**Kick-off: milling robot on a floor track**

Our dealers keep losing orders from model makers, boat yards and stage builders who mill large shapes in foam and tooling board. They want a six-axis robot arm that carries a milling spindle and travels on a 4.5 m floor track. We plan 100 a year.

What it must do:
- Carry 210 kg at the tool flange, which follows ISO 9409-1-160-6-M10.
- Reach at least 2.4 m from the base axis to the wrist centre.
- Hold any pose under full load for a whole shift.
- Travel at least 2.3 m between software limits, at 1.2 m/s or more. Base, shoulder and elbow turn at 70°/s or more.
- Work all round its base, with no blind sector.
- Turn the first and last wrist axes ±300° each with the spindle's supply line connected.
- Spindle: at least 6 kW and 15,000 rpm, ISO 30 holders.
- Mill foam to within 1 mm of the drawing.

Where it stands:
- Track, carriage and cable supply stay within a strip 1.6 m wide. Installed mass is 4 t at most.
- Halls at 10 to 40 °C, with fine dust, inside a fence.
- Our control cabinet stands apart. It supplies 400 V three-phase motor outputs and 24 V.

Safety and service:
- EN ISO 10218-1 applies. If the control fails at full speed and load, mechanical stops must catch the track and the three main axes.
- A dealer with hand tools and a hoist must be able to change any axis motor without taking the arm apart.

We have sawing, laser cutting, folding, welding, turning, milling (the gantry mill's table is 3 m long), grinding, painting and assembly. Foundries, forges, moulders, gear cutters, heat treaters, spring makers, platers and board assemblers supply us regularly.

# The design

**Holding 210 kg at full stretch**

I start with the shoulder, because it decides the arm. I take 1,250 mm from shoulder to elbow and 1,100 mm from elbow to wrist, with the shoulder 350 mm out from the base axis. That reaches 2.70 m. The flange lies 230 mm further on, so the load alone asks 2,060 N × 2.58 m = 5.3 kN m of the shoulder. With the arm's own weight I estimate 11.2 kN m.

A 26 N m servo motor on a 207:1 cycloidal reducer gives 26 × 207 × 0.85 = 4.6 kN m continuously and about 13.5 at peak. It can lift the load but can't hold it for a shift. One way out is a drive two and a half times as large, which the base would also have to carry round. The other is a counterbalance, and I choose that. A cylinder with an 80 mm bore and a 38 mm rod has 3,890 mm² of annulus. Gas-loaded oil at 55 to 105 bar makes it pull with 21 to 41 kN. I size its parts for 130 bar, as fast moves heat the gas. By my estimate the motor is then left with 4.5 kN m at worst. That leaves no real reserve, and at 10 °C the gas pulls about 3% less than at 20 °C.

The same motor serves the track, base, shoulder and elbow. At 3,000 rpm the ratios of 207 and 213 give 84 to 87°/s. At the elbow the load asks 2,060 N × 1.33 m = 2.7 kN m and the wrist about 1.0, against 4.7 rated.

Every kilogram at the wrist costs the shoulder 23 N m, so the forearm and wrist fork are aluminium A356. Base, column, link arm and the wrist's swing body are ductile iron. Motors in the wrist itself would be simplest. But three of 10 kg at 1.1 m add 320 N m to the elbow, and they would bulk out the hand. I put them behind the elbow, where they help to balance the forearm. Three nested shafts run forward. The innermost is driven directly and the two tubes by toothed belts. In the fork, bevel gears and two more belts take the drive out to the legs. The bend axis has 1.0 kN m, against 2,060 N × 0.23 m = 0.47 kN m for a load at the flange. It bends 115° either way, and its buffers end an overrun at 122.5°. At about 126° the 225 mm cutter would touch the forearm, and could break and fly. This way it stays about 35 mm clear; a longer one needs a tighter limit.

**Turning past a full circle and still stopping**

"No blind sector" means more than 360° at the base, and I allow ±185°. A fixed lug can't do that: the stop dog with its two buffers fills 76° and a lug 20°, which leaves 264°. So the lug becomes the finger of a loose ring round the reducer's output. The dog pushes the finger along for 55° either way until it meets a post cast on the base.

The buffers on base, shoulder and elbow are turned steel cups that fold and are then renewed. Rubber of the same length would take far less energy. By my estimate the cups take 4.2, 4.2 and 1.9 kJ. Arm, rotor and load bring 4.2, 3.4 and 1.7 kJ. A drive still pushing at its peak adds about 2.9, 3.0 and 1.8, which no cup can take.

**Running along the floor**

A ball screw is my first thought for the track. A 50 mm screw with 40 mm lead must turn at 1,800 rpm for 1.2 m/s, but over 2.8 m it starts to whirl at about 900. Rack and pinion has no such limit. A module 4 pinion with 25 teeth behind an 11:1 gearbox gives 1.43 m/s. The gearbox's 500 N m makes 10 kN at the 50 mm pitch radius, enough to accelerate 2.3 t at about 4 m/s².

The carriage hangs on eight 100 mm rollers, over and under two lines of rail. At full reach I estimate 14 kN m of overturning. With the arm along the track, the worst roller carries 2.3 t / 4 plus 14 / (2 × 0.84 m), about 14 kN. With the arm diagonal it carries about 17 kN, and I allow for 29 in an emergency stop. The bed beams are 203 × 152 × 9.5 mm tube on feet 1,065 mm apart, and they bend by about 0.05 mm under 17 kN. Solid bars would only use up the mass limit.

The gantry mill can't take 4.5 m, so the bed is two welded sections of 2,250 mm, bolted and dowelled together. Each has its rail and rack seats milled in one clamping. The rails are 1,500 mm long, so the middle one bridges the joint.

At each end two polyurethane buffers of 2 kJ lie sunk between the beams. Carriage, arm and load bring ½ × 2,330 kg × 1.425² = 2.4 kJ, about 3 with the rotor. If the drive still pushes with 10 kN over 130 mm, that makes 4.3, and the two take 4. I reckon with a blow of 80 kN. The right striker plate stands far out at the end of the drive shelf, so two gussets lead the blow back to the frame. The left one takes it 66 mm below its bar and sees 190 MPa, against 225 for S235 of this thickness.

**Getting power to the spindle**

The energy chain lies beside the bed and bends on a 300 mm radius. In the base the cables roll in a loop 2,160 mm long inside a plastic trough. A board on the column reads the six arm resolvers, so one data cable goes down instead of six.

The spindle's hose has to wind round the wrist. If it hung slack enough for a full turn it would catch on the work. I clamp it to a slider with 600 mm of stroke above the forearm, and a spring of 60 to 590 N draws it back. A swinging leg behind the elbow gives up the rear loop meanwhile. The stroke holds one full winding. As the first and last wrist axes wind the same hose, the controller limits their sum to ±350°. At a full winding it also holds the bend axis within 40°, as the fork can catch the hose from about 45°.

**Making it and putting it together**

At 100 a year, sand casting suits the arm's bodies: patterns pay and dies don't. It asks for draft, rounded corners and 4 mm of stock on machined faces. Frames are sawn tube, bar and laser-cut plate, with their seats machined after welding. Most shafts and pins are turned and ground. Reducers, motors, belts, bevel gears, rollers, gas vessels and the 7.5 kW spindle are bought.

The bed comes first, then the carriage with rollers, riser and track drive. The column is joined to the base on the bench and set on the riser. Shoulder drive, link arm and counterbalance follow, then the forearm with its finished wrist, then spindle, hose and cables. The drum round the cable loop closes last, in two halves, and comes off the same way.

The base motor lifts out through a well in the column and the shoulder motor through a round opening in its side. The other five stand outside. The upper and lower wrist motors come off once the middle one and its plate are away.

**Check against the memo**

- Load of 210 kg for a whole shift: to be tested. The shoulder isn't shown to stay inside its rating, even with the load's centre at the flange's face: the gas charge has to be worked out for 10 to 40 °C first. A load that stands further out must be lighter.
- Flange: met, to ISO 9409-1-160-6-M10.
- Reach: met, 2.70 m.
- Track: met, with 4.5 m of rail (4.8 m over the end beams) and 2.62 m between software limits at 1.43 m/s. Main axes: met, 84°/s at the slowest.
- No blind sector: met, 370°.
- Wrist axes ±300° with the hose on: met for each alone, at ±350°, while the bend axis stays within 40°. Missed if both turn far the same way, or if the work asks for more bend at a full winding, which the controller bars. Question to the buyer: is more needed at once, at the price of a longer slide and a new hose path?
- Spindle: met, 7.5 kW and 18,000 rpm with an ISO 30 holder.
- Foam within 1 mm: to be tested. The pinion has 0.2 mm of backlash. Reducer play and the arm's bending add to that; I must work out the sum at the cutter before release.
- Width: met, 1.43 m.
- Mass: met. A sum over the pieces gives 3.5 t, under 4, and is to be weighed.
- Dust and heat: seals, wipers and covers are fitted, but the rack is open and needs a brush, which isn't in the model yet. To be tested.
- Supply: met, with 400 V motors and 24 V brakes.
- EN ISO 10218-1 and mechanical stops: missed so far. With a drive still pushing, no stop suffices: they must take more, or a hard-wired limit switch must cut the drives first. Even then the base cup has no reserve at full speed, reach and load. It must be lengthened, but the dog has only 5 mm to give before the cup's seat breaks into its screw holes. The cup's new length and a dog to suit have to be worked out and crash-tested. The standard's other clauses are still to be checked.
- Motor change: to be tested. The layout lets every motor out, but the arm must hang on the hoist first, as the brakes sit in the motors. A hoist can't keep the counterbalance from driving an unloaded arm up, so its oil must be let out through the fill coupling before the shoulder motor comes off, and pumped back by hand afterwards.

Some weak spots remain. At a full winding the hose bends on about 100 mm, where 119 is usual, so it is a wearing part. At the very end of the base's turn the cable loop bends on about 63 mm, where 106 is usual. Both bends stay open: the hose needs a wider path, and the loop a taller trough or thinner cables. The forearm casting still risks a shrinkage void of about 3.5 cm³. It carries the load, so I order it with a chill at that spot, and the foundry X-rays the first castings. The spigots between the main motors and reducers are so fine that I have each one gauged before it is fitted.

The model that follows still has the short base cup. The new cup and the other stops, the gas charge, both bends, the sum of errors at the cutter, the rack's brush, the standard's other clauses, the X-rays of the first forearms and the buyer's answer about the wrist hold up its release.

design.py (build123d, millimetres) builds the pieces and their assembly, and ends with product, the parts list, where each made piece names the folder of its shop programs. Its other words: bodies: what moves as one, the first standing still; joins: how the copies of a body hold; joints: a tree, each at 0 in the pose drawn; stops: copies that meet at the end of a range; loops: pins that close a linkage; couples: gears, screws, belts and cables; followers: pushed along until they touch; springs: their two ends; order: each copy with the way it comes from, and how far; show: about six seconds of the product at work; stands: false if it is held, hung or bolted down; mounted: what a wall, door or bench holds; pushed: stays until it is moved on; yearly: how many are made in a year; spec: the ratings, loads, sizes and flows of such a product; drives: what moves each axis; tools: tool points with their payload; harnesses: wires and cables with their ends, holds and runs, cut to length. Part 1 of 7:

FILE: design.py
"""Six-axis 210 kg arm with a milling spindle, on a 4.5 m floor track."""

import math
from bisect import bisect
from functools import cache
from itertools import accumulate
from types import SimpleNamespace as Sizes

from build123d import *


X, Y, Z = Vector(1, 0, 0), Vector(0, 1, 0), Vector(0, 0, 1)
CUT = Mode.SUBTRACT
UP = (Align.CENTER, Align.CENTER, Align.MIN)


def facing(way, x=0, y=0, z=0, along=None):
    """The face through (x, y, z) that looks that way."""
    return Plane((x, y, z), x_dir=along or (Y if abs(way.X) > 0.9 else X), z_dir=way)


def polar(radius, angle):
    return radius * math.cos(math.radians(angle)), radius * math.sin(math.radians(angle))


def circle_of(count, diameter, first=0):
    return [polar(diameter / 2, first + 360 * k / count) for k in range(count)]


def corners(a, b):
    return [(a, b), (-a, b), (-a, -b), (a, -b)]


def row(count, pitch, across=0):
    return [((k - (count - 1) / 2) * pitch, across) for k in range(count)]


def span(width, middle=0):
    return middle - width / 2, middle + width / 2


# ---- Threads and screws
PITCH = {3: 0.5, 4: 0.7, 5: 0.8, 6: 1, 8: 1.25, 10: 1.5, 12: 1.75, 16: 2, 20: 2.5, 24: 3}
TAP_DRILL = {3: 2.5, 4: 3.3, 5: 4.2, 6: 5, 8: 6.8, 10: 8.5, 12: 10.2, 16: 14, 20: 17.5, 24: 21}
CLEAR = {3: 3.4, 4: 4.5, 5: 5.5, 6: 6.6, 8: 9, 10: 11, 12: 13.5, 16: 17.5, 20: 22, 24: 25}
CAP_HEAD = {3: (5.5, 2.5), 5: (8.5, 4), 6: (10, 5), 8: (13, 6), 10: (16, 8), 12: (18, 10), 16: (24, 14), 20: (30, 17)}  # across, key
HEX_HEAD = {20: (30, 12.5), 24: (36, 15)}  # across flats, high
STOCK = 4  # on cast faces that are machined
TIGHT, SNUG, LIP = 0.03, 0.012, 1.6  # on the diameter: of a press fit in a casting or a thin wall, of one on a ground seat, and of a seal's lip before it is fitted
SEAT_LEAD = 2  # the taper up to a bearing's seat on a shaft
CENTRING = 0.02  # the mean play of H7/j6, at each of the two spigots between a main motor and its reducer; the screws draw them home, and the input gear runs within 0.02 of the axis
MILL_PLAY = 0.12  # added to a spigot's seat, for the mill's scatter
TOOLING_D = 7  # holes by which a piece is screwed to the machine's table
DOG_D, DOG_L = 4, 3  # the point of an M6 dog screw, which keeps a keyed hub from sliding along its shaft
KEY_L, KEY_W, KEY_SINK, KEYWAY = 18, 5, 3, {5: 2.3, 8: 3.3, 10: 3.3, 14: 3.8}  # DIN 6885; a keyway's depth by its width
# Involute splines with the diameters and teeth of DIN 5480, 30 x 0.5 x 58 and 50 x 0.5 x 98; their flanks have the hob's 25 degrees, and the hubs are ordered wire-cut to match
SPLINE = Sizes(module=0.5, angle=25, shift=-0.2, root=1.225, tip=0.1, play=0.03, land=4, relief=7)  # root and tip lie so far under the nominal radius
CIRCLIP = {30: (28.6, 1.5, 1.6, 5), 50: (47, 2, 2.15, 6.9), 32: (33.7, 1.2, 1.3, 5.4), 62: (65, 2, 2.15, 7.3), 80: (83.5, 2.5, 2.65, 8.5)}  # DIN 471 and 472: groove, ring's thickness, groove's width, lug
FINE, PLUG_SEAT = 1.5, 24  # the pitch of fine threads, and the spot face under an M16 plug
DRAFT = math.tan(math.radians(2))

# ---- Bed: x along the track, A1 at x = 0
BED_L, BED_MID = 4500, 1250
FOOT_T, FOOT_W, FOOT_Y = 19.05, 180, (-520, 830)
FOOT_X = [BED_MID + x for x, _ in row(5, 1065)]
ANCHORS, LEVELLERS = corners(50, 487), [(0, -487), (0, 487)]
BEAM_W, BEAM_H, BEAM_WALL, BEAM_R, BED_HALF = 152.4, 203.2, 9.525, 12.7, 450
BEAM_IN, BEAM_TOP = BED_HALF - BEAM_W, FOOT_T + BEAM_H
TIE_W, TIE_WALL, TIE_R, TIE_Z = 101.6, 6.35, 9.5, 95  # cross members
SEAT_W, SEAT_T, SEAT_BAR, SEAT_OUT = 114.3, 19.05, 22.225, 474  # milled after welding, which leaves a shoulder for the rail
SECTION_L = BED_L // 2  # the bed is two weldments, bolted end to end, so that the gantry mill takes each whole
RAIL_COUNT = 3  # the middle rail bridges the bed's joint, and rails meet only on a seat milled in one pass
RAIL_L = BED_L // RAIL_COUNT
JOINT = Sizes(t=19.05, z=(34, 152), screws=corners(255, 35) + corners(85, 35), dowels=row(2, 400))  # the plates between the beams that join the two sections
RAIL_W, RAIL_T, RAIL_IN, RAIL_SCREW_Y, RAIL_PITCH, RAIL_SINK = 152, 31.4, 368, 430, 125, 18.5
RAIL_Z = BEAM_TOP + SEAT_T
RAIL_MID = RAIL_Z + RAIL_T / 2
RAIL_HOLES, SEAT_HOLES = [row(length // RAIL_PITCH, RAIL_PITCH, RAIL_SCREW_Y - RAIL_IN - RAIL_W / 2) for length in (RAIL_L, SECTION_L)]
MODULE, PINION_TEETH, RACK_TEETH, BACKLASH = 4, 25, 232, 0.2
RACK_W, RACK_Z, RACK_Y = 38.1, 198, -260  # RACK_Y is the pitch line
RACK_L = RACK_TEETH * math.pi * MODULE
RACK_SCREWS, RACK_SEAT_T = row(19, 155, -19), 35
PINION_X, PINION_Y, PINION_Z, PINION_W, PINION_L, PINION_BORE = 760, RACK_Y + MODULE * PINION_TEETH / 2, 200, 40, 58, 45
RACK_MID = PINION_X + 85 * math.pi * MODULE
RACK_SEATS = [(-round(RACK_L / 2), BED_MID - RACK_MID - 1), (BED_MID - RACK_MID + 1, round(RACK_L / 2))]  # one on each section, from the rack's middle
END_T, END_TOP, LOW_END_TOP, JACK_BOLTS = 19.05, 356, 296, row(2, 800, 86)  # the bolts shift the bed along its length before it is anchored
BUMPER = Sizes(w=152.4, h=76.2, l=860, z=311, mitre=20)  # across the left end
LOW_BUMPER = Sizes(w=101.6, h=38.1, l=820, z=288, mitre=20)  # across the right end
BUFFER_D, BUFFER_L, BUFFER_Y, BUFFER_Z = 125, 190, 160, 211  # sunk between the beams, two take the 3 kJ of carriage and rotor at full speed in 130 mm
TRAY_T, TRAY_W, TRAY_H, TRAY_X = 3.04, 224, 60, (-1120, 1008)
TRAY_SECTION = [(-TRAY_W / 2, TRAY_H), (-TRAY_W / 2, TRAY_T / 2), (TRAY_W / 2, TRAY_T / 2), (TRAY_W / 2, TRAY_H)]
TRAY_SCREW = 88
CHAIN_Y, CHAIN_W, CHAIN_H, CHAIN_R, CHAIN_BAND = 700, 150, 108, 300, 12
CHAIN_BEND = 9  # links in half a turn
CHAIN_PITCH = 2 * CHAIN_R * math.sin(math.pi / 2 / CHAIN_BEND)
CHAIN_SPACER = (8.5, 20, 32)  # lifts each end's clip to the middle of the chain
CHAIN_X = Sizes(loop=-850, fixed=920, moving=-330)
CHAIN_Z = FOOT_T + TRAY_T + CHAIN_H / 2
CHAIN_HOLES = [(-20, -40), (-20, 40)]  # from each end of the chain

# ---- Carriage and riser
DECK_L, DECK_HALF, DECK_T, DECK_Z = 1100, 525, 19.05, 436
DECK_UNDER = DECK_Z - DECK_T
SIDE_L, SIDE_H, BAR_T, CROSS_H, FRAME_END = 1060, 63.5, 50.8, 139.7, 530
CROSS_X = FRAME_END - BAR_T / 2
BRACKET_X, BRACKET_T, BRACKET_HALF, BRACKET_EAR, BRACKET_LOW, NUT_SINK, PANEL_SINK = 420, 50, 80, 115, 100, 20, 12
BRACKET_SCREWS, BRACKET_SINK, BRACKET_DOWELS = row(2, 184, 398), 17, row(2, 100, 398)  # the dowels carry up to 29 kN in an emergency stop
BED_EARTH, DECK_EARTH = (0, 545), (532, 110)  # studs on a foot plate and on the deck
ROLLER_D, ROLLER_W, ROLLER_STUD, GUIDE_D, GUIDE_W = 100, 40, 36, 62, 29
ROLLER_Z = [RAIL_MID + side * (RAIL_T + ROLLER_D) / 2 for side in (1, -1)]
GUIDE_Y = RAIL_IN - GUIDE_D / 2
GUIDE_PIN = Sizes(bar=38.1, shank=25, journal=30, throw=1.5, collar=3, grip=CROSS_H + DECK_T, thread=22, flats=(17, 12))  # turned from above to set a guide roller against the rail
NUT_WASHER = (25, 44, 4)
WIPER_L, WIPER_H, WIPER_SEAT, WIPER_Y, WIPER_SCREWS, FELT_T = 80, 140, 160, (-47, 38), [(22, -45), (22, 45)], 10
SHELF_T, SHELF_Z, SHELF_END, SHELF_HALF, SHELF_RIB_Y, SHELF_RIB_Z, STRIKER_LOW = 19.05, 365, 890, 370, 325, 290, 158
GUSSET = Sizes(t=12.7, y=128, low=180, toe=20)  # two carry the buffers' blow from the right striker plate to the cross bar, inboard of the gearbox's neck
GEARBOX = Sizes(l=250, w=240, h=195, lid=165, neck=120, input_z=100, holes=corners(108, 103), ratio=11)
TRAVEL = [BED_MID - BED_L / 2 + BUFFER_L + FRAME_END + SHELF_T, BED_MID + BED_L / 2 - BUFFER_L - SHELF_END - SHELF_T]  # from buffer to buffer; the controller stops 20 short of each
SWITCH_X, SWITCH_Z, SWITCH_T, SWITCH_SCREWS = 255, 90, 6.35, row(2, 56, 370)
SWITCH_OUTLINE = [(-30, SWITCH_Z - 34, 20), (52, SWITCH_Z - 34, 20), (52, 215, 20), (74, 240, 12), (74, 340, 12), (44, 355, 10), (44, 386, 10), (-44, 386, 10), (-62, 345, 15), (-62, 285, 15), (-18, 235, 25), (-18, 140, 25), (-30, 120, 20)]
CAM_L, CAM_W, CAM_T = 90, 38.1, 25.4
GUARD = Sizes(x=-470, y=500, foot=140, leg=127, wall=9.525, screw=392, w=76.2, h=127, l=640, rise=16, z=508, t=3.04)
GUARD_SCREWS = [(GUARD.x + u, side * GUARD.screw) for side in (-1, 1) for u in (-45, 45)]
GUARD_SECTION = [(0, GUARD.t / 2), (-110, GUARD.t / 2), (-110, 100)]
GUARD_EYE = ([(330, 52)], 40)
DRIVER_T, DRIVER_X, DRIVER_W = 6.35, -315, 130
DRIVER_TOP = CHAIN_Z + 2 * CHAIN_R - CHAIN_H / 2
DRIVER_SECTION = [(470, DECK_Z + DRIVER_T / 2), (540, DECK_Z + DRIVER_T / 2), (540, DRIVER_TOP - DRIVER_T / 2), (780, DRIVER_TOP - DRIVER_T / 2)]
DRIVER_SCREWS = [(DRIVER_X + u, 498) for u in (-40, 40)]
STAND_T, STAND_Y, STAND_W, STAND_TOP = 6.35, -215, 130, 764
STAND_SECTION = [(512, DECK_Z + STAND_T / 2), (572, DECK_Z + STAND_T / 2), (572, STAND_TOP - STAND_T / 2), (690, STAND_TOP - STAND_T / 2)]
STAND_SCREWS = [(530, STAND_Y + v) for v in (-40, 40)]
SOCKET_X, SOCKET_HOLES, SOCKET_HALF, SOCKET_Z, SOCKET_GLAND = 640, corners(25, 52), 42, 46, 38
CHEEK_Y = STAND_Y - STAND_W / 2
CHEEK_OUTLINE = [(505, DECK_Z), (620, DECK_Z, 8), (620, 515, 15), (592, 545, 15), (592, 670, 15), (664, 700, 12), (664, 800, 10), (478, 800, 10), (478, 700, 12), (552, 670, 15), (552, 545, 15), (505, 500, 15)]
# Junction boxes, with y up. Each port is (way out, place along that side, diameter, length)
DATA_BOX = Sizes(at=(571, 752), l=140, h=90, deep=70, ears=row(2, 162), ports=[(Y, -40, 26, 24), (Y, 40, 20, 24), (-Y, -40, 20, 8), (-Y, 0, 20, 8)])
SENSOR_BOX = Sizes(at=(6, 308), l=80, h=70, deep=46, ears=row(2, 102), ports=[(-Y, 20, 16, 20), (Y, 0, 12, 14)])
EAR_T = 10
BASE_Z = 670
RING_R, RING_IN, PAD_T, RISER_FOOT_T, RISER_TOP_T, RISER_TOP_R = 525, 445, 35, 22, 29, 538  # the rings are faced after welding
SHELL_R, SHELL_T = 470, 12.7
SHELL_Z = DECK_Z + PAD_T + RISER_FOOT_T
SHELL_H = BASE_Z - RISER_TOP_T - SHELL_Z
RISER_BOLTS, KEY_HOLE_D = circle_of(12, 998, 15), 34

SHOULDER_OUT, SHOULDER_UP, LINK_L, ARM_L, ARM_DROP, HAND_L = 350, 750, 1250, 1100, 55, 230
A2, A3, A5 = -132, 146, -14
BASE = Pos(0, 0, BASE_Z)
LINK = BASE * Pos(-SHOULDER_OUT, 0, SHOULDER_UP) * Rot(0, -180 - A2, 0)  # x toward the elbow
ARM = LINK * Pos(LINK_L, 0, 0) * Rot(0, 180 - A3, 0)  # x toward the wrist motors
WRIST = ARM * Pos(-ARM_L, 0, -ARM_DROP)
HAND = WRIST * Rot(0, -A5, 0)

# ---- Bought drives. A reducer's flange seats on z = 0 and its output looks up
MAIN = Sizes(od=430, t=45, holes=circle_of(16, 392, 11.25), m=16, sink=16.5, body=350, rear=-55, front=68, out=105, hub=320, bore=290, race=20, centre=54, bolts=circle_of(12, 290, 15), bolt=16, through=False, play=0.15, ratio=207, dowel=[], zero=(167.5, 90))
ELBOW = Sizes(od=360, t=40, holes=circle_of(16, 330, 11.25), m=12, sink=12.5, body=300, rear=-45, front=54, out=90, hub=270, bore=250, race=18, centre=42, bolts=circle_of(12, 236, 15), bolt=16, through=False, play=0.15, ratio=213, dowel=[], zero=(142.5, 180))
ROLL = Sizes(od=236, t=30, holes=circle_of(12, 214, 15), m=8, sink=14, body=190, rear=-25, front=50, out=58, hub=165, bore=170, race=12, centre=45, bolts=circle_of(12, 124, 15), bolt=10, through=True, play=MILL_PLAY, ratio=179, dowel=[(62, 0)], zero=(107, 90))
BEND = Sizes(od=186, t=20, holes=circle_of(12, 169, 15), m=8, sink=0, body=150, rear=-6, front=42, out=48, hub=128, bore=136, race=10, centre=31, bolts=circle_of(10, 92, 180)[1:], bolt=12, through=True, play=MILL_PLAY, ratio=163, dowel=[(-46, 0)], zero=None)
TWIST = Sizes(**{**vars(BEND), "bolts": circle_of(8, 78, 22.5), "bolt": 10, "through": False, "ratio": 97, "dowel": [], "zero": (82, -30)})
MAIN.lips, ELBOW.lips, ROLL.lips, BEND.lips, TWIST.lips = None, (40, 55), (45, 60), (30, 42), (30, 42)  # A3 to A6 are closed units: a lip seal at each end of the carrier, and these on the input
MAIN.ports, BEND.ports = [], [facing(-Z, 0, y) for y in span(169)]  # grease goes in at one and out at the other
ELBOW.ports, ROLL.ports, TWIST.ports = [[facing(side, z=gear.t / 2).offset(gear.od / 2 - 1) for side in (way, -way)] for gear, way in ((ELBOW, Y), (ROLL, X), (TWIST, Y))]
PORT_D = 8  # M8 x 1
BIG_MOTOR = Sizes(side=190, flange=18, length=380, spigot=180, holes=circle_of(4, 215, 45), m=12, shaft=32, reach=58, key=10, stator=156, rotor=96)
SMALL_MOTOR = Sizes(side=126, flange=12, length=200, spigot=110, holes=circle_of(4, 130, 45), m=8, shaft=28, reach=60, key=8, stator=96, rotor=58)
MOTOR_FACE, ADAPTER_HOLES, OIL_PLUGS = -90, circle_of(6, 316), circle_of(2, 244)  # on the main reducers
MOTOR_LID, MOTOR_LID_HOLES = 10, circle_of(4, 104)
OUTPUT_DOWEL = (12, 24)

# ---- Ranges, end stops and zero pins
RANGE = {1: (-185, 185), 2: (-146, 0), 3: (-119, 155), 4: (-350, 350), 5: (-115, 115), 6: (-350, 350)}
OVERRUN, DOG_ANGLE, STOP_PIN = 2, 157.5, (16, 40)  # a dog is pinned to each main reducer's flange; a buffer at either end of it meets a lug so many degrees past the range
# The buffers are steel cups that fold, and are renewed after a crash. A1 and A2: they bear 127 kN, twice the drive's peak, start to fold at 175 kN at most, and take 4.2 kJ at 94 kN in 45 mm.
# A3: 97 kN, 134 kN, and 1.9 kJ at 70 kN in 27 mm. At full speed and reach, arm, rotor and 210 kg bring 4.2, 3.4 and 1.7 kJ.
MAIN.dog = Sizes(w=44.45, h=38.1, under=21, track=205, lift=20, mitre=38, pin_r=196, angles=(180, 270 - DOG_ANGLE), d=36, wall=3.5, l=70)
ELBOW.dog = Sizes(w=38.1, h=38.1, under=25, track=178, lift=20, mitre=33, pin_r=165, angles=(-DOG_ANGLE,), d=32, wall=3, l=45)
CUP_FLOOR, CUP_THREAD, LUG_GAP = 6, (8, 13), 3  # a lug passes the flange at this gap
TRAILING = Sizes(collar=30, sole=380, rim=233, web=13, finger=(178, 276), flank=(186, 290), half=10, high=51, holes=circle_of(6, 424, 30))  # A1 turns more than once round, so its lug is the finger of a trailing stop
TRAILING_SWING = RANGE[1][1] + OVERRUN + MAIN.dog.mitre + TRAILING.half - 180
ZERO_D, ZERO_DEPTH = 9, 12  # a gauge pin drops through two reamed holes at A1 0, A2 -90, A3 90, A4 0, A5 0 and A6 0; the resolver board stores the readings

# ---- Base and drum, from the arm's foot
FOOT_R, FLOOR_Z, BOLT_SEAT_Z, BOLT_SEAT_D, MOUNT_WALL, PILOT = 540, 95, 36, 52, 40, 6
BASE_BOLTS, BASE_PINS, DIAMOND_SHANK = circle_of(8, 1004, 22.5), circle_of(2, 1036, 90), 12
BASE_RIB = Sizes(low=20, ends=((262, 12), (477, 36)), draft=2.5)  # (radius, thickness): each widens toward its bolt, where it bends most
A1_SEAT = facing(-Z, z=335)
PEDESTAL_Z = A1_SEAT.origin.Z - MAIN.out
POST = Sizes(inner=240, outer=276, angle=TRAILING_SWING + TRAILING.half, sweep=32, low=PEDESTAL_Z - 4, top=PEDESTAL_Z + PILOT + TRAILING.high)  # two, which end the trailing stop's swing
ZERO_POST = [(0, (POST.inner + POST.outer) / 2)]
DRUM = Sizes(t=1.9, low=440, high=390, top=330, lip=370, rim=464, screws=circle_of(6, 910, 30), entry=-25, entry_z=153, slit=3.2)  # in two halves
# The A1 cable loop rolls in a seamless plastic trough, which keeps it off the drum and the raw casting. Cables and clips are reached through its window.
LOOM_GUIDE = Sizes(r=362, t=4.76, top=334, window=45, band=56, floor=(290, 405), screws=[polar(388, angle) for angle in (80, 180, 280)])
LOOM_GUIDE.h, FLOOR_WASHER = LOOM_GUIDE.top - FLOOR_Z - LOOM_GUIDE.t, (6.4, 12, 1.6)

# ---- Rotating column: its side outline (x, z) on the parting, on the near face and on the far face
COLUMN_MID = [(-352, 365), (-412, 450), (-462, 535), (-562, 628), (-606, 770), (-560, 920), (-440, 1015), (-295, 1030), (-165, 995), (-60, 920), (105, 812), (270, 750), (420, 690), (462, 560), (420, 448), (350, 365), (130, 352), (-130, 352)]
COLUMN_NEAR = [(-195, 378), (-290, 462), (-400, 545), (-522, 640), (-558, 770), (-516, 885), (-420, 955), (-305, 962), (-200, 920), (-120, 820), (60, 715), (250, 684), (365, 650), (392, 560), (310, 464), (190, 380), (80, 368), (-80, 368)]
COLUMN_FAR = [(-330, 371), (-392, 454), (-452, 540), (-552, 634), (-594, 770), (-550, 912), (-435, 1002), (-297, 1016), (-172, 982), (-68, 908), (99, 800), (266, 738), (410, 682), (450, 560), (400, 453), (328, 371), (125, 358), (-125, 358)]
COLUMN_Y, COLUMN_TOP, COLUMN_WALL, COLUMN_FOOT_R, COLUMN_RIM_Z, EYE_D = (-320, 125), 1022, 13, 425, 356, 360
COLUMN_BLEND = 25  # round the near face
A2_SEAT = facing(Y, -SHOULDER_OUT, 130, SHOULDER_UP)
WELL = Sizes(x=(-112, 302), half=106, corner=36)  # the A1 motor is unscrewed and lifted out through it
CABLE_WAY, CABLE_WAY_X, CABLE_WAY_Y, OUTLET, OUTLET_D = (64, 170, 30), 305, -20, facing(Y, 190, COLUMN_Y[1], 500), 76
COLUMN_CAP, COLUMN_CAP_D = facing(-Y, -52, COLUMN_Y[0], 717), 50
BOX = Sizes(x=115, z=530, l=470, h=104, deep=70, wall=5, end=25, head=37, screws=corners(221, 30), posts=corners(132, 30) + [(18, 30), (18, -30)], board=13, back=3.04, gasket=2, squeezed=1.6, land=19, fixings=row(2, 370))
STANDOFF_D = 5.4  # the board and its sockets are fixed to the back plate alone; the box is a lid, whose end lands limit the gasket's squeeze
BOX.rooms = [(0, 0, BOX.l, BOX.h, BOX.deep), (-68, -50, 255, 100, 60)]  # x, y, width, height, depth
BOX_SEAT = facing(-Y, BOX.x, COLUMN_Y[0] - 4, BOX.z)
BOARD_L, BOARD_W, BOARD_T = 280, 76, 1.6
BOARD_SOCKETS, SOCKET_NOSE, DATA_PINS = row(7, 36, -18), 10, ["+24V", "TXP", "RXP", "GND", "TXN", "RXN"]  # A1 to A6, and data
RING_CLIPS, RING_HOSE_R = [-12, -84, -150, 160], 458  # where the hose is held round the column's foot

# ---- Link arm. Rows of a sculpted body: x, z from, z to, y from, y to, fullness of the section
LINK_ROWS = [(0, -150, 238, 252, 314, 5), (120, -125, 262, 247, 345, 5), (250, -98, 255, 245, 385, 5), (400, -90, 236, 245, 400, 5), (680, -95, 200, 243, 395, 5), (980, -102, 168, 234, 370, 5), (1120, -115, 164, 224, 332, 5), (1250, -130, 160, 216, 304, 5)]
LINK_PARTING, LINK_WALL, LINK_ROOM = 285, 11, (110, 1140)
LINK_HOLES, LINK_HOLE_D = [(450, 66), (875, 32)], 52
LINK_FAR_HOLES = [(650, 90)]
A3_SEAT, A3_MOTOR = facing(Y, y=115), facing(-Y, y=-115)
LINK_HUBS = [Sizes(x=0, r=250, face=A2_SEAT.origin.Y + MAIN.out, top=320, gear=MAIN), Sizes(x=LINK_L, r=195, face=A3_SEAT.origin.Y + ELBOW.out, top=310, gear=ELBOW)]
LINK_TOOLING = [(hub.x + u, v) for hub, out in zip(LINK_HUBS, (180, 0)) for turn in (-60, 25, 60) for u, v in [polar(hub.gear.hub / 2 + 46, out + turn)]]  # holes that hold it for machining
LINK_PADS = [facing(Y, 540, 402, 20), facing(Y, 760, 402, 20), facing(-Y, 965, 228, 40), facing(Y, 360, 402, 0), facing(Y, 360, 402, 150), facing(Y, 760, 402, 110)]  # for cable clips
A2_LUGS, A3_LUG = [[DOG_ANGLE - 180 + angle + side * (OVERRUN + gear.dog.mitre) for side, angle in zip((-1, 1), sweep)] for gear, sweep in ((MAIN, [-a for a in RANGE[2][::-1]]), (ELBOW, RANGE[3]))]
LUG_SWEEP, LUG_W, HUB_FACE = 20, 40, 40  # of the stop lugs that are cast on the link's inner face; how much wider than its seat a hub is faced
LINK_LUGS = [(LINK_HUBS[0], A2_LUGS[0] - LUG_SWEEP, A2_LUGS[0]), (LINK_HUBS[0], A2_LUGS[1], A2_LUGS[1] + LUG_SWEEP), (LINK_HUBS[1], A3_LUG[1], A3_LUG[0] + 360)]

# ---- Counterbalance, from its pivot on the column
LUG = facing(Y, -30, 322, -203)  # on the link arm
PIVOT = facing(Y, 420, 281, 635)  # on the column
BALANCER_Y, PIN_D, PIN_DEPTH, ROD_END_W = 352, 50, 60, 35
LUG_R, LUG_SCREW = 42, facing(-Y, LUG.origin.X, 250, LUG.origin.Z)  # a screw from behind keeps the link pin in its boss
COLUMN_PIN = Sizes(d=60, depth=90, flange=112, t=20, sink=11, fillet=2.5, screws=circle_of(6, 86))
PIVOT_RIB = Sizes(angle=163, t=26, reach=126, fillet=16, blend=(304, 572), blend_r=146)  # lies along the pull, and goes on inside the column as a web to the other wall
PIVOT_AT, LUG_AT = [(place * Pos(f.origin.X, BALANCER_Y, f.origin.Z)).position for place, f in ((BASE, PIVOT), (LINK, LUG))]
BALANCER = Plane(PIVOT_AT, x_dir=PIVOT_AT - LUG_AT, z_dir=(PIVOT_AT - LUG_AT).cross(Y)).location
ROD = BALANCER * facing(X, -(PIVOT_AT - LUG_AT).length).location
BARREL_D, BARREL_BORE, BARREL_L, BARREL_PORT, GLAND_THREAD = 101.6, 80, 380, 332, 90  # the gland's O-ring clears the thread
BARREL_MOUTH = (82.5, 57)  # wider past the port, so that its edge spares the piston's seal
BARREL_LEAD = (BARREL_MOUTH[0] - BARREL_BORE) / 2
BLOCK_X, BLOCK_H, BLOCK_SCREWS, BUSH_D = (-55, 105), 114, corners(32, 38), 65
WELD_BEVEL, BACKING = 9.5, (79.8, 6)  # the barrel is butt welded through its whole wall, on a spigot of the block: a stress range of 9 MPa
EYE_SEAL, EYE_SEAT, NIPPLE = (COLUMN_PIN.d, 70, 5), 8, facing(-Z, z=-BLOCK_H / 2)  # grease goes in between the two bushes and out past the seals
WIPER_Z, WIPER_W, SEAL_GROOVE = 3, 5, 46
ROD_D, ROD_Z, PISTON_L = 38, (120, 465), 40  # the piston stays clear of the gland until the A2 buffer is fully folded
# With 55 bar of gas it pulls with 21 kN upright and 41 kN level (49 kN moved fast), and gives A2 up to 8.1 kN m.
# Weight and a load of 0 to 210 kg at the flange then leave the motor 4.5 kN m at most.
MANIFOLD_T, VESSELS, PIPE_Z, PIPE_D, PIPE_R = 60, [(-55, 150), (55, 150)], 106, 12.7, 32

# ---- Forearm, from A3
ARM_ROWS = [(-586, -173, 63, -114.5, 114.5, 2.08), (-540, -175, 72, -114.5, 114.5, 2.1), (-480, -180, 85, -114, 114, 2.3), (-380, -192, 92, -112, 112, 2.8), (-200, -218, 112, -110, 110, 3.5), (0, -245, 140, -110, 110, 4), (120, -258, 180, -104, 104, 4.5), (200, -275, 222, -94, 94, 6), (275, -278, 226, -90, 90, 6)]
ARM_WALL, ARM_ROOM, BELT_ROOM, ARM_BEARING_X = 14, (-545, 187), (218, 104, 468), 195
A4_SEAT = facing(-X, -582, 0, -ARM_DROP)
ARM_BACK, PLATE_T = facing(X, 271), 14
PLATE_W, PLATE_SCREWS, PLATE_DOWELS, PLATE_WASHER = 178, row(2, 148, -40) + row(2, 148, 100), row(2, 148, 30), (8.4, 16, 1.6)  # from the A6 motor
SLIDE = Sizes(reach=70, play=4, lap=12, screws=row(2, 148, -50) + row(2, 148))  # the plates of the A4 and A5 motors slide to tighten their belts
BELT_PITCH, BELT_W, PULLEY_W, REAR_TEETH, WRIST_TEETH, IDLER_TEETH = 8, 20, 24, 32, 24, 22
REAR_SPAN = {4: -152, 5: 212, 6: 0}  # of each wrist motor from the shafts
REAR_PULLEY_X, MOTOR_HUB, PULLEY_DISH = {4: 222, 5: 247}, (46, 10), 6
MOTOR_X = ARM_BACK.origin.X + PLATE_T
MOTOR_PLATES = {axis: facing(X, ARM_BACK.origin.X, 0, offset - ARM_DROP, -Y if offset < 0 else Y) for axis, offset in REAR_SPAN.items()}
LEG_SCREWS, FRONT_SCREWS, REAR_SCREWS = [(-55, -152), (15, -152)], [(-345, -20), (-275, -20)], [(185, 60), (185, 120)]
ARM_TOOLING = [(-470, -50), (225, -200), (225, 160)]  # breathers, which hold it for machining
ARM_CLIPS = [facing(Y, -300, 115, -50), facing(-Y, -175, -115, -70), facing(-Y, 105, -115, 118)]

# ---- Wrist
FORK_ROWS = [(0, -104, 104, -117, 117, 5), (140, -100, 100, -118, 118, 5), (260, -97, 97, -118, 118, 4.5), (375, -95, 95, -118, 118, 4.2), (440, -95, 95, -97, 97, 2.1), (469, -95, 95, -95, 95, 2)]
HEAD_R, FORK_HALF, GAP_HALF, BOSS_HALF, BOSS_R, CROTCH = 125, 110, 96, 60, 104, 182
FORK_BACK = facing(X, ARM_L + A4_SEAT.origin.X - ROLL.out)
NECK_ROOM, NECK_SECTION = (208, 372), (150, 156)
NECK = Sizes(nose=281, seat=410, end=420, d=76, flange=98, room=58, window=61.5, ring=400, holes=circle_of(6, 88))  # the cartridge that carries both driving bevel gears
WRIST_BELT, BELT_TAKE_UP = {5: 856, 6: 680}, 0.8
CROSS_SHAFT_X = {axis: (length - BELT_TAKE_UP - WRIST_TEETH * BELT_PITCH) / 2 for axis, length in WRIST_BELT.items()}
A5_SEAT = facing(-Y, y=100)
SWING_HALF, SWING_R, A5_ZERO = 57, 86, [(-58, 0)]
A6_SEAT = facing(-X, -152)
BEVEL = Sizes(module=2, teeth=28, tip=57.4, face=0.25, front=21, back=42, screw=33.8)
BEARING = {3206: (30, 62, 23.8), 6002: (15, 32, 9), 6003: (17, 35, 10), 6010: (50, 80, 16), 6806: (30, 42, 7), 6912: (60, 85, 13)}
SEAL_W, O_RING = 7, Sizes(cord=2.5, depth=2, width=3.4)
RING_LEAD = Sizes(deep=2, angle=30)  # the taper that squeezes an O-ring into its bore
RING_LEAD.wide = RING_LEAD.deep * math.tan(math.radians(RING_LEAD.angle))
FORK_PLUGS, SWING_PLUGS = [[facing(way, x).offset(z) for way in (Z, -Z)] for x, z in ((240, 94), (0, 83))]  # fill and drain the two oil baths
WRIST_STOP = (50, 35, 10, 14)
A5_STOP = Sizes(touch=RANGE[5][1] + 1, end=RANGE[5][1] + 7.5, lever=130, seat=28, flare=12, root=38)  # the swing body's collar meets a buffer squarely, and can squeeze it up to the end angle; at 126 degrees the cutter would touch the forearm
WRIST_STOPS = [Plane(Rot(0, -side * A5_STOP.touch, 0) * facing(side * Z, -A5_STOP.lever, 0, -side * (BEND.od / 2 + WRIST_STOP[1])).location) for side in (1, -1)]
CROTCH_BEVEL = Sizes(z=52, l=75, inside=20)  # gives the tool flange room for the buffers' stroke
QUILL = Sizes(d=60, nose=37, seal=87, seat=96, top=106, flange=96, holes=circle_of(4, 80, 45), shaft=17, end=135, keys=(31, 122))
WRIST_HUB = (22, 5)
PULLEY_Y = QUILL.top + WRIST_HUB[1]
PULLEY_R = {teeth: teeth * BELT_PITCH / (2 * math.pi) - 0.69 for teeth in (REAR_TEETH, WRIST_TEETH, IDLER_TEETH)}
BELT_TOOTH, BELT_BACK = 3, 2.25
TENSIONER = Sizes(back=68, r=PULLEY_R[IDLER_TEETH], throw=9, seat=15)  # an eccentric toothed roller inside each wrist belt takes up 0 to 3 mm of its length; drawn at half lift
TENSION_AT = {axis: (x - TENSIONER.back - TENSIONER.throw, PULLEY_R[WRIST_TEETH] + TENSIONER.throw - TENSIONER.r) for axis, x in CROSS_SHAFT_X.items()}
PULLEY_END = {axis: ARM_L + x + PULLEY_W for axis, x in REAR_PULLEY_X.items()}
SOCKET_L, LONG_KEY, TUBE_JOINT = 28, 32, 730  # of the A4 reducer's input; in the A6 motor's hollow shaft; where the A5 tube is welded
SHAFT_X = {4: (700, PULLEY_END[4]), 5: (CROSS_SHAFT_X[5] + BEVEL.front - 4.5, PULLEY_END[5] + 4.5), 6: (CROSS_SHAFT_X[6] + 20, ARM_L + MOTOR_X + LONG_KEY + 2)}
SHAFT_D = {4: (50, 57.15, 41.275), 5: (30, 33, 20.7), 6: (15, 15.875, 0)}  # journals, body, bore
A5_COLLAR, A6_RING = (38.1, 10), (19.05, 8)  # the 3206 wants a shoulder of 35.6, the 6002 one of 17 and the 6010 one of 54.6
A6_KEYS = [(CROSS_SHAFT_X[6] + QUILL.keys[0], KEY_L), (ARM_L + MOTOR_X + LONG_KEY / 2, LONG_KEY)]  # middle, length
GEAR_BACK = {axis: x + BEVEL.back for axis, x in CROSS_SHAFT_X.items()}  # each driving gear bears on its bearing here
NEEDLE_D, NEEDLE_L, NEEDLE_IN = 21, 16, 94  # so far inside the A5 tube that the A6 shaft whirls only at 5000 rpm
SOCKET_DOG = SOCKET_L - SPLINE.land - SPLINE.relief / 2
HUBS = {4: (SHAFT_X[4][0] + SOCKET_L, ARM_L + ARM_BEARING_X + BEARING[6010][2]), 5: (GEAR_BACK[5], SHAFT_X[4][1])}  # where the front and the rear hub of each tube abut
SPLINES = {axis: [(SHAFT_X[axis][0], front - SPLINE.land - SPLINE.relief), (rear + SPLINE.land + SPLINE.relief, SHAFT_X[axis][1])] for axis, (front, rear) in HUBS.items()}
DOG_HOLES = {axis: facing(Y, 0, SHAFT_D[axis][0] / 2, z) for axis, z in ((4, SHAFT_X[4][0] + SOCKET_DOG), (6, CROSS_SHAFT_X[6] + BEVEL.screw))}
GEAR_DOG, PULLEY_DOG = [facing(Y, 0, QUILL.shaft / 2, z) for z in (BEVEL.screw, PULLEY_Y + PULLEY_W / 2)]
COVER = Sizes(head=119, tail=66, reach=CROSS_SHAFT_X[5] + 2, high=32, wall=4, window=130, cap=172, ledge=9, scallop=10)
COVER.scallops = [(*polar(111, a), a) for a in (75, 150, 210, 285)] + [(x, s * z, s * a) for x, z, a in ((195, 61, 90), (363, 50.5, 60)) for s in (1, -1)]  # each screw, and the way out
COVER.screws = [scallop[:2] for scallop in COVER.scallops]
CAP_SCREWS = circle_of(3, 150, 60)
FLANGE_T, A6_ZERO = HAND_L + A6_SEAT.origin.X - TWIST.out, [polar(-TWIST.zero[0], TWIST.zero[1])]
FLANGE_D, TOOL_SCREWS, TOOL_PIN, TOOL_PILOT = 200, circle_of(6, 160), [polar(80, 30)], 100  # ISO 9409-1-160-6-M10

# ---- Spindle and hose package
TOOL = facing(-X, -HAND_L, along=-Y)  # the flange's face; its y is up
DISC_T, POST_W, POST_L, RIB_T, SADDLE_T, SADDLE_SCREWS = 32, 101.6, 109, 12.7, 19.05, corners(50, 98)
SPINDLE = Sizes(out=230, side=140, low=-115, high=215, cap=282, nose=-170, tip=-400)
STALK_D, STALK_Z, STALK_L, STALK_LEAN, STALK_FLATS = 28.575, 97, 184, 45, (24, 16, 156)  # across, long, at
HOSE_D, TOOL_HOSE_D, HOLDER_FOOT, HOSE_PLATE_T, LEG_PLATE_T = 66, 59.5, 62, 6.35, 12.7
TOOL_HOLDER = Sizes(foot=86, tilt=10)  # aims the hose at the wrist, round which it winds
HOSE_Y = A3_MOTOR.origin.Y - HOSE_PLATE_T - HOLDER_FOOT
LEG = Sizes(pivot=(40, -222), slope=-33, l=395, t=7.94, half=21, head=62, guide=27, swing=56)  # its clamp stands on the pivot, and its guide at the tip, turned so far
LEG_PIVOT = Sizes(d=20, l=60, thread=22, head=(30, 14), play=0.3, boss=38.1, bush=(23, 15))  # a shoulder screw ISO 7379 in two bushes
LEG_STOP = Sizes(d=15.875, r=44, angle=120, slot=17)  # a pin in an arc slot ends the swing both ways
LEG_SPRING = Sizes(wire=3, outer=24, coils=32, free=135, fitted=170, lift=24, lever=50, angle=-125, slope=162, post=8)  # swings the leg back with 5 to 10 N m
LEG_TAIL = (-196, -228, -192)  # end, lower and upper edge
LEAD_PAD = facing(-Y, -176, LEG_TAIL[1], LEG_PLATE_T / 2, Z)  # the spindle's cable is clipped here, before it enters the swinging clamp
LEG_POST = Vector(LEG.pivot) + Vector(polar(LEG_SPRING.lever, LEG_SPRING.angle))
PLATE_POST = LEG_POST + Vector(polar(LEG_SPRING.fitted + LEG_SPRING.post, LEG_SPRING.slope))
STOP_POST = Vector(LEG.pivot) + Vector(polar(LEG_STOP.r, LEG_STOP.angle))
SHIELD = Sizes(x=(-295, -20), z=(135, 188), t=4.76, screws=[(-280, 162), (-250, 162)])
RETRACTOR = Pos(295, HOSE_Y, 336) * Rot(0, -7, 0)
TROUGH_L, HOOD_L, TROUGH_T, GUIDE_L, GUIDE_BORE, GUIDE_LIPS = 790, 840, 1.9, 38.1, 76, (4, 12)
TROUGH_SECTION = [(s * (HOLDER_FOOT - TROUGH_T / 2), z) for s, z in ((-1, 20), (-1, TROUGH_T / 2 - HOLDER_FOOT), (1, TROUGH_T / 2 - HOLDER_FOOT), (1, 20))]
HOOD_SECTION = [(s * (HOLDER_FOOT - TROUGH_T / 2), z) for s, z in ((-1, 21), (-1, HOLDER_FOOT - TROUGH_T / 2), (1, HOLDER_FOOT - TROUGH_T / 2), (1, 21))]
GUIDE_SEAT = 23  # so much of each guide lies in the trough
GUIDE_X = [GUIDE_L / 2 - GUIDE_SEAT, GUIDE_SEAT - GUIDE_L / 2 - TROUGH_L]
GUIDE_SCREWS = [(x, y) for x in (-GUIDE_SEAT / 2, GUIDE_SEAT / 2 - TROUGH_L) for y in (-44, 44)]
SLIDER = Sizes(side=119.2, corner=6, l=30, floor=6, stroke=600, stop=(25.4, 16, 6.35), stops_apart=98)  # clamped on the hose inside the retractor
SPRING_SEAT = Sizes(hub=88, cup=106, deep=32)  # a ring groove in the guide, and one in the slider down to its floor, hold the spring's ends
GUIDE_GAP = TROUGH_L - 2 * GUIDE_SEAT
SPRING = Sizes(wire=6, outer=102, coils=17, free=840, fitted=GUIDE_GAP - SLIDER.floor + SPRING_SEAT.deep)  # lies round the hose, and draws it back with 60 to 590 N
LOOM_D, TRUNK_D, BRANCH_D, LEAD_D, CLIP_T = 42, 36, 26, 15, 3  # cable bundles


# ---- Features that many pieces share
def outline(points, plane=Plane.XY):
    """A closed sketch through (u, v) or (u, v, corner radius)."""
    with BuildSketch() as sketch:
        with BuildLine():
            Polyline([p[:2] for p in points], close=True)
        make_face()
        for u, v, radius in (p for p in points if len(p) == 3):
            fillet(sketch.vertices().sort_by_distance((u, v, 0))[0], radius)
    return plane * sketch.sketch.face()


def prism(points, plane, height, mode=Mode.ADD):
    extrude(outline(points, plane), height, dir=plane.z_dir, mode=mode)


def slab(u, v, plane, height, radius=0, mode=Mode.ADD):
    """A block over the spans u and v of a face."""
    prism([(u[i], v[k], radius)[: 3 if radius else 2] for i, k in ((0, 0), (1, 0), (1, 1), (0, 1))], plane, height, mode)


def turned(profile, plane=Plane.XY, mode=Mode.ADD):
    """Revolves (radius, height) about the face's normal."""
    revolve(outline(profile, Plane(plane.origin, plane.x_dir, -plane.y_dir)), Axis(plane.origin, plane.z_dir), mode=mode)


def on(plane, points=((0, 0),), lift=0):
    return [plane.location * Pos(u, v, lift) for u, v in points]


def rod(diameter, low, high, plane=Plane.XY, points=((0, 0),), mode=Mode.ADD):
    with Locations(*on(plane, points, low)):
        Cylinder(diameter / 2, high - low, align=UP, mode=mode)


def drill(plane, points, diameter, depth, above=0):
    rod(diameter, -depth, above, plane, points, CUT)


def bore(plane, diameter, depth, above=0):
    drill(plane, [(0, 0)], diameter, depth, above)


def seat(plane, diameter, depth):
    """A bore with a lead-in."""
    turned([(0, 0), (diameter / 2 + 0.8, 0), (diameter / 2, -0.8), (diameter / 2, -depth), (0, -depth)], plane, CUT)


def tap(plane, points, size, depth):
    """Blind threads, drilled three pitches deeper."""
    drill(plane, points, size, depth)
    drill(plane, points, TAP_DRILL[size], depth + 3 * PITCH[size])


def top(height):
    return Plane.XY.offset(height)


def tube(width, height, wall, radius, plane, length):
    slab(span(width), span(height), plane, length, radius)
    slab(span(width - 2 * wall), span(height - 2 * wall), plane, length, radius - wall, CUT)


def folded(section, thickness, start, end):
    """Sheet along x, with its middle on the line (y, z), bent to an inside radius of 1.5 thicknesses."""
    line = [Vector(*p) for p in section]
    ways = [(b - a).normalized() for a, b in zip(line, line[1:])]
    sides = {1: [], -1: []}
    for point, before, after in zip(line, ways[:1] + ways, ways + ways[-1:]):
        turn = before.cross(after).Z
        for side, points in sides.items():
            p = point + Z.cross(before + after) * (side * thickness / 2 / (1 + before.dot(after)))
            points.append((p.X, p.Y, thickness * (1.5 if turn * side > 0 else 2.5)) if turn else (p.X, p.Y))
    prism(sides[1] + sides[-1][::-1], Plane.YZ.offset(start), end - start)


def boss(plane, radius, depth, points=((0, 0),), slope=DRAFT, mode=Mode.ADD):
    """Cast pads under a machined face, with their stock and draft."""
    with Locations(*on(plane, points, -depth)):
        Cone(radius + slope * (depth + STOCK), radius, depth + STOCK, align=UP, mode=mode)


def sector(inner, outer, start, end, plane, height, slope=0, mode=Mode.ADD):
    """A part of a ring between two angles; with a slope it grows on all sides, away from the face."""
    outlines = []
    for lift in (0, height):
        more = abs(lift) * slope
        arcs = [Edge.make_three_point_arc(*[(*polar(r, a), lift) for a in (start - wider, (start + end) / 2, end + wider)]) for r in (inner - more, outer + more) for wider in [math.degrees(math.asin(more / r))]]
        outlines.append(plane * Wire([arcs[0], Edge.make_line(arcs[0] @ 1, arcs[1] @ 1), arcs[1], Edge.make_line(arcs[1] @ 0, arcs[0] @ 0)]))
    add(Solid.make_loft(outlines, ruled=True), mode=mode)


def core_print(plane, diameter, low, high):
    """A round core with draft, narrowing along the face's normal."""
    turned([(0, low), (diameter / 2 - DRAFT * low, low), (diameter / 2 - DRAFT * high, high), (0, high)], plane)


def section_at(x, z0, z1, y0, y1, fullness, parting):
    """A rounded outline across x whose halves lean in from the parting."""
    middle, half, edges = (z0 + z1) / 2, (z1 - z0) / 2, []
    for high in (y1 - parting, y0 - parting):
        lean, turns = DRAFT * abs(high) * min(fullness - 2, 1), [k * math.pi / 400 for k in range(401)]
        rise = [math.sin(t) ** (2 / fullness) if 0 < k < 400 else 0 for k, t in enumerate(turns)]
        fine = [Vector(x, parting + high * r, middle + (half - lean * r) * math.copysign(abs(math.cos(t)) ** (2 / fullness), math.cos(t))) for t, r in zip(turns, rise)]
        run = [0, *accumulate((b - a).length for a, b in zip(fine, fine[1:]))]
        spots = [(bisect(run, s := run[-1] * k / 16) - 1, s) for k in range(1, 16)]
        points = [fine[0], *(fine[i] + (fine[i + 1] - fine[i]) * ((s - run[i]) / (run[i + 1] - run[i])) for i, s in spots), fine[-1]]
        ways = [Vector(0, way * high, -lean).normalized() * (run[-1] / 16) for way in (1, -1)]
        edges.append(Edge.make_spline(points, ways, parameters=list(range(17)), scale=False))
    return Wire(edges)


def row_at(rows, x):
    """The sizes at x, on curves that pass through the rows and never overshoot them."""
    rates = [[(v - u) / (b[0] - a[0]) for u, v in zip(a, b)] for a, b in zip(rows, rows[1:])]
    slopes = [rates[0], *([2 * p * q / (p + q) if p * q > 0 else 0 for p, q in zip(a, b)] for a, b in zip(rates, rates[1:])), rates[-1]]
    k = min(bisect([r[0] for r in rows], x), len(rows) - 1) - 1
    h = rows[k + 1][0] - rows[k][0]
    t = (x - rows[k][0]) / h
    return [(1 + 2 * t) * (1 - t) ** 2 * a + t * (1 - t) ** 2 * h * p + t * t * (3 - 2 * t) * b + t * t * (t - 1) * h * q for a, b, p, q in zip(rows[k], rows[k + 1], slopes[k], slopes[k + 1])]

def sculpted(rows, parting=0, wall=0, between=None, count=20):
    """The smooth solid through the rows; with a wall, the room inside it."""
    start, end = between or (rows[0][0], rows[-1][0])
    sizes = [row_at(rows, start + (end - start) * k / (count - 1)) for k in range(count)]
    return Solid.make_loft([section_at(x, z0 + wall, z1 - wall, y0 + wall, y1 - wall, n, parting) for x, z0, z1, y0, y1, n in sizes])


def half_tooth(radius, module, teeth, backlash, angle=20):
    """Half the angle that an involute tooth takes at a radius, in degrees."""
    pitch, pressure = module * teeth / 2, math.radians(angle)
    here = math.acos(min(pitch * math.cos(pressure) / radius, 1))
    return math.degrees((math.pi * module / 2 - backlash) / (2 * pitch) + math.tan(pressure) - pressure - math.tan(here) + here)


def spline_teeth(size):
    return round(size / SPLINE.module) - 2


def spline_outline(size, root, tip, play=0):
    """The teeth of a shaft's spline between two depths under its nominal radius, thicker by the play."""
    teeth, thicker = spline_teeth(size), 2 * SPLINE.shift * SPLINE.module * math.tan(math.radians(SPLINE.angle)) + play
    flank = [(r, half_tooth(r, SPLINE.module, teeth, -thicker, SPLINE.angle)) for r in (size / 2 - root, size / 2 - tip)]
    return [polar(r, a + 360 * k / teeth) for k in range(teeth) for r, a in [(r, -a) for r, a in flank] + flank[::-1]]


def shaft_spline(size, low, high):
    with BuildSketch() as gaps:
        Circle(size)
        Polygon(*spline_outline(size, SPLINE.root, 0), align=None, mode=CUT)
    extrude(top(low) * gaps.sketch.face(), high - low, dir=Z, mode=CUT)


def hub_spline(size, mouth, end):
    """A splined bore. Its mouth is plain, and is centred on the shaft's land."""
    plain = mouth + math.copysign(SPLINE.land + 2, end - mouth)
    prism(spline_outline(size, SPLINE.tip + 2 * SPLINE.module, 0.02, SPLINE.play), top(mouth), end - mouth, CUT)
    rod(size, *sorted((mouth, plain)), mode=CUT)


def keyway(diameter, width, low, high, mode=CUT):
    """A hub's keyway, or the key that stands in it, toward +x."""
    slab((0, diameter / 2 + KEYWAY[width] - (0 if mode == CUT else 0.3)), span(width), top(low), high - low, mode=mode)


def key_at(diameter, height):
    return facing(X, diameter / 2 - KEY_SINK, 0, height, Z)


def slot(plane, length, width, height, mode=CUT):
    with BuildSketch() as shape:
        SlotOverall(length, width)
    extrude(plane * shape.sketch.face(), height, dir=plane.z_dir, mode=mode)


def groove(radius, floor, start, width):
    return [(radius, start), (floor, start), (floor, start + width), (radius, start + width)]


def circlip_groove(diameter, face, way=1):
    """It lies that way from the face that its ring holds."""
    floor, _, width, _ = CIRCLIP[round(diameter)]
    return groove(diameter / 2, floor / 2, face, way * width)


def o_ring_groove(diameter, start):
    return groove(diameter / 2, round(diameter) / 2 - O_RING.depth, start, O_RING.width)


def plug_hole(face, depth):
    bore(face, PLUG_SEAT, 0, 2 * STOCK)
    bore(face, 16, 16)
    bore(face, 16 - FINE, depth)


def hexagon(flats, plane, height, mode=Mode.ADD):
    prism(circle_of(6, flats / math.cos(math.pi / 6)), plane, height, mode)


def clip_at(middle, along, normal, diameter):
    """Where a clip's screw goes so that it holds a bundle that lies over a point of a face."""
    side = Vector(normal).cross(Vector(along)).normalized()
    return Plane(Vector(middle) - side * (diameter / 2 + 14), along, normal).location


def clip_round(radius, angle, height, normal, diameter, way=1):
    return clip_at((*polar(radius, angle), height), (*polar(way, angle + 90), 0), normal, diameter)


DRUM_CLIPS = [clip_round(335, 30, FLOOR_Z, Z, LOOM_D), clip_round(305, 40, A1_SEAT.origin.Z + 8, -Z, LOOM_D)]
HOSE_CLIPS = [clip_round(RING_HOSE_R, angle, COLUMN_RIM_Z, Z, HOSE_D, -1) for angle in RING_CLIPS]
CHAIN_CLIPS = [clip_at((CHAIN_X.fixed + 50, CHAIN_Y, FOOT_T + TRAY_T + CHAIN_SPACER[2]), -X, Z, LOOM_D), clip_at((CHAIN_X.moving + 50, CHAIN_Y, DRIVER_TOP + CHAIN_SPACER[2]), -X, Z, LOOM_D)]
DECK_CLIP = clip_at((482, 440, DECK_Z), (1, -1, 0), Z, LOOM_D)


def spot(place):
    return [(place.position.X, place.position.Y)]


RIM_HOLES = [hole for clip in HOSE_CLIPS for hole in spot(clip)] + [polar(411, angle) for angle in (-55, 65, 115, -125)]  # four more hold it for machining


# ---- Bed
def make_foot_plate():
    with BuildPart() as plate:
        slab(span(FOOT_W), FOOT_Y, Plane.XY, FOOT_T, 15)
        drill(top(FOOT_T), ANCHORS, CLEAR[20], FOOT_T)
        drill(top(FOOT_T), LEVELLERS, 20, FOOT_T)
        drill(top(FOOT_T), [(0, y) for y in span(2 * TRAY_SCREW, CHAIN_Y)] + [BED_EARTH], 8, FOOT_T)
    return plate.part


def make_bed_beam():
    with BuildPart() as beam:
        tube(BEAM_W, BEAM_H, BEAM_WALL, BEAM_R, Plane.YZ.offset(-SECTION_L / 2), SECTION_L)
        drill(facing(-Z, z=-BEAM_H / 2), row(2, 1000), 9, BEAM_WALL)  # vents
    return beam.part


def make_cross_member():
    with BuildPart() as member:
        tube(TIE_W, TIE_W, TIE_WALL, TIE_R, Plane.YZ.offset(-BEAM_IN), 2 * BEAM_IN)
        bore(top(TIE_W / 2), 9, TIE_WALL)  # vent
    return member.part


def make_rail_seat():
    """Measured from the middle of its rail's underside."""
    outer = SEAT_OUT - RAIL_IN - RAIL_W / 2
    with BuildPart() as bar:
        slab(span(SECTION_L), (outer - SEAT_W, outer), top(-SEAT_T), SEAT_BAR)
        slab(span(SECTION_L), span(RAIL_W), Plane.XY, RAIL_T, mode=CUT)
        drill(Plane.XY, SEAT_HOLES, 16, SEAT_T)
    return bar.part


def make_guide_rail():
    with BuildPart() as rail:
        Box(RAIL_L - 0.4, RAIL_W, RAIL_T, align=UP)
        with Locations(*on(top(RAIL_T), RAIL_HOLES)):
            CounterBoreHole(CLEAR[16] / 2, 13, RAIL_SINK)
    return rail.part


def make_rack_seat(start, end):
    with BuildPart() as bar:
        slab((start, end), (-BEAM_IN - RACK_Y, RACK_W - BEAM_IN - RACK_Y), top(-RACK_SEAT_T), RACK_SEAT_T)
        tap(Plane.XY, [(x, y) for x, y in RACK_SCREWS if start < x < end], 10, 20)
    return bar.part


def make_joint_plate(hole):
    """Its dowel holes are reamed through both plates once the sections are lined up."""
    with BuildPart() as plate:
        slab(span(2 * BEAM_IN), span(JOINT.z[1] - JOINT.z[0]), Plane.XY, JOINT.t)
        drill(top(JOINT.t), JOINT.screws, hole, JOINT.t)
        drill(top(JOINT.t), JOINT.dowels, 12, JOINT.t)
    return plate.part


def make_rack():
    """The pitch line is the x axis; both ends lie in the middle of a gap."""
    pitch, flank = math.pi * MODULE, math.tan(math.radians(20))
    with BuildPart() as rack:
        with BuildSketch():
            with Locations((0, MODULE - RACK_W / 2)):
                Rectangle(RACK_L - 0.4, RACK_W)
            with Locations(*row(RACK_TEETH + 1, pitch)):
                Polygon(*[(side * (pitch / 4 + y * flank), y) for side, y in ((-1, -1.25 * MODULE), (1, -1.25 * MODULE), (1, MODULE), (-1, MODULE))], align=None, mode=CUT)
        extrude(amount=RACK_W)
        drill(top(RACK_W), RACK_SCREWS, CLEAR[10], RACK_W)
    return rack.part


def make_end_plate(height, jack_bolts=None):
    with BuildPart() as plate:
        slab(span(2 * BED_HALF + 20), (FOOT_T - 8, height), Plane.XY, END_T, 12)
        drill(top(END_T), row(2, 2 * BUFFER_Y, BUFFER_Z), 12, END_T)
        if jack_bolts:
            drill(top(END_T), jack_bolts, 20, END_T)
    return plate.part


def make_end_beam(bumper):
    lean = bumper.w / 2 * math.tan(math.radians(bumper.mitre))
    with BuildPart() as beam:
        tube(bumper.w, bumper.h, TIE_WALL, TIE_R, Plane.YZ.offset(-bumper.l), 2 * bumper.l)
        prism([(u * (bumper.l / 2 - v * lean), v * bumper.w / 2) for u, v in corners(1, 1)], top(-bumper.h), 2 * bumper.h, Mode.INTERSECT)
    return beam.part


def make_reference_block():
    with BuildPart() as cam:
        Box(CAM_L, CAM_T, CAM_W)
    return cam.part


TRAY_SCREWS = [(x, y) for x in FOOT_X[:2] for y in span(2 * TRAY_SCREW)]


def make_chain_tray():
    with BuildPart() as tray:
        folded(TRAY_SECTION, TRAY_T, *TRAY_X)
        drill(top(TRAY_T), TRAY_SCREWS, CLEAR[8], TRAY_T)
        drill(top(TRAY_T), [(CHAIN_X.fixed + u, v) for u, v in CHAIN_HOLES] + [(x, y - CHAIN_Y) for x, y in spot(CHAIN_CLIPS[0])], CLEAR[8], TRAY_T)
    return tray.part


# ---- Carriage
def make_deck():
    with BuildPart() as deck:
        slab(span(DECK_L), span(2 * DECK_HALF - 2), top(-DECK_T), DECK_T, 12)
        bore(Plane.XY, 2 * RING_IN - 60, DECK_T)
        drill(Plane.XY, GUARD_SCREWS + DRIVER_SCREWS + STAND_SCREWS, 10, DECK_T)
        drill(Plane.XY, spot(DECK_CLIP) + [DECK_EARTH], 8, DECK_T)
        drill(Plane.XY, corners(CROSS_X, GUIDE_Y), GUIDE_PIN.shank + 2, DECK_T)
    return deck.part


SIDE_SCREWS, SIDE_DOWELS = [[(x + u, z) for x in (-BRACKET_X, BRACKET_X) for u, z in holes] for holes in (BRACKET_SCREWS, BRACKET_DOWELS)]
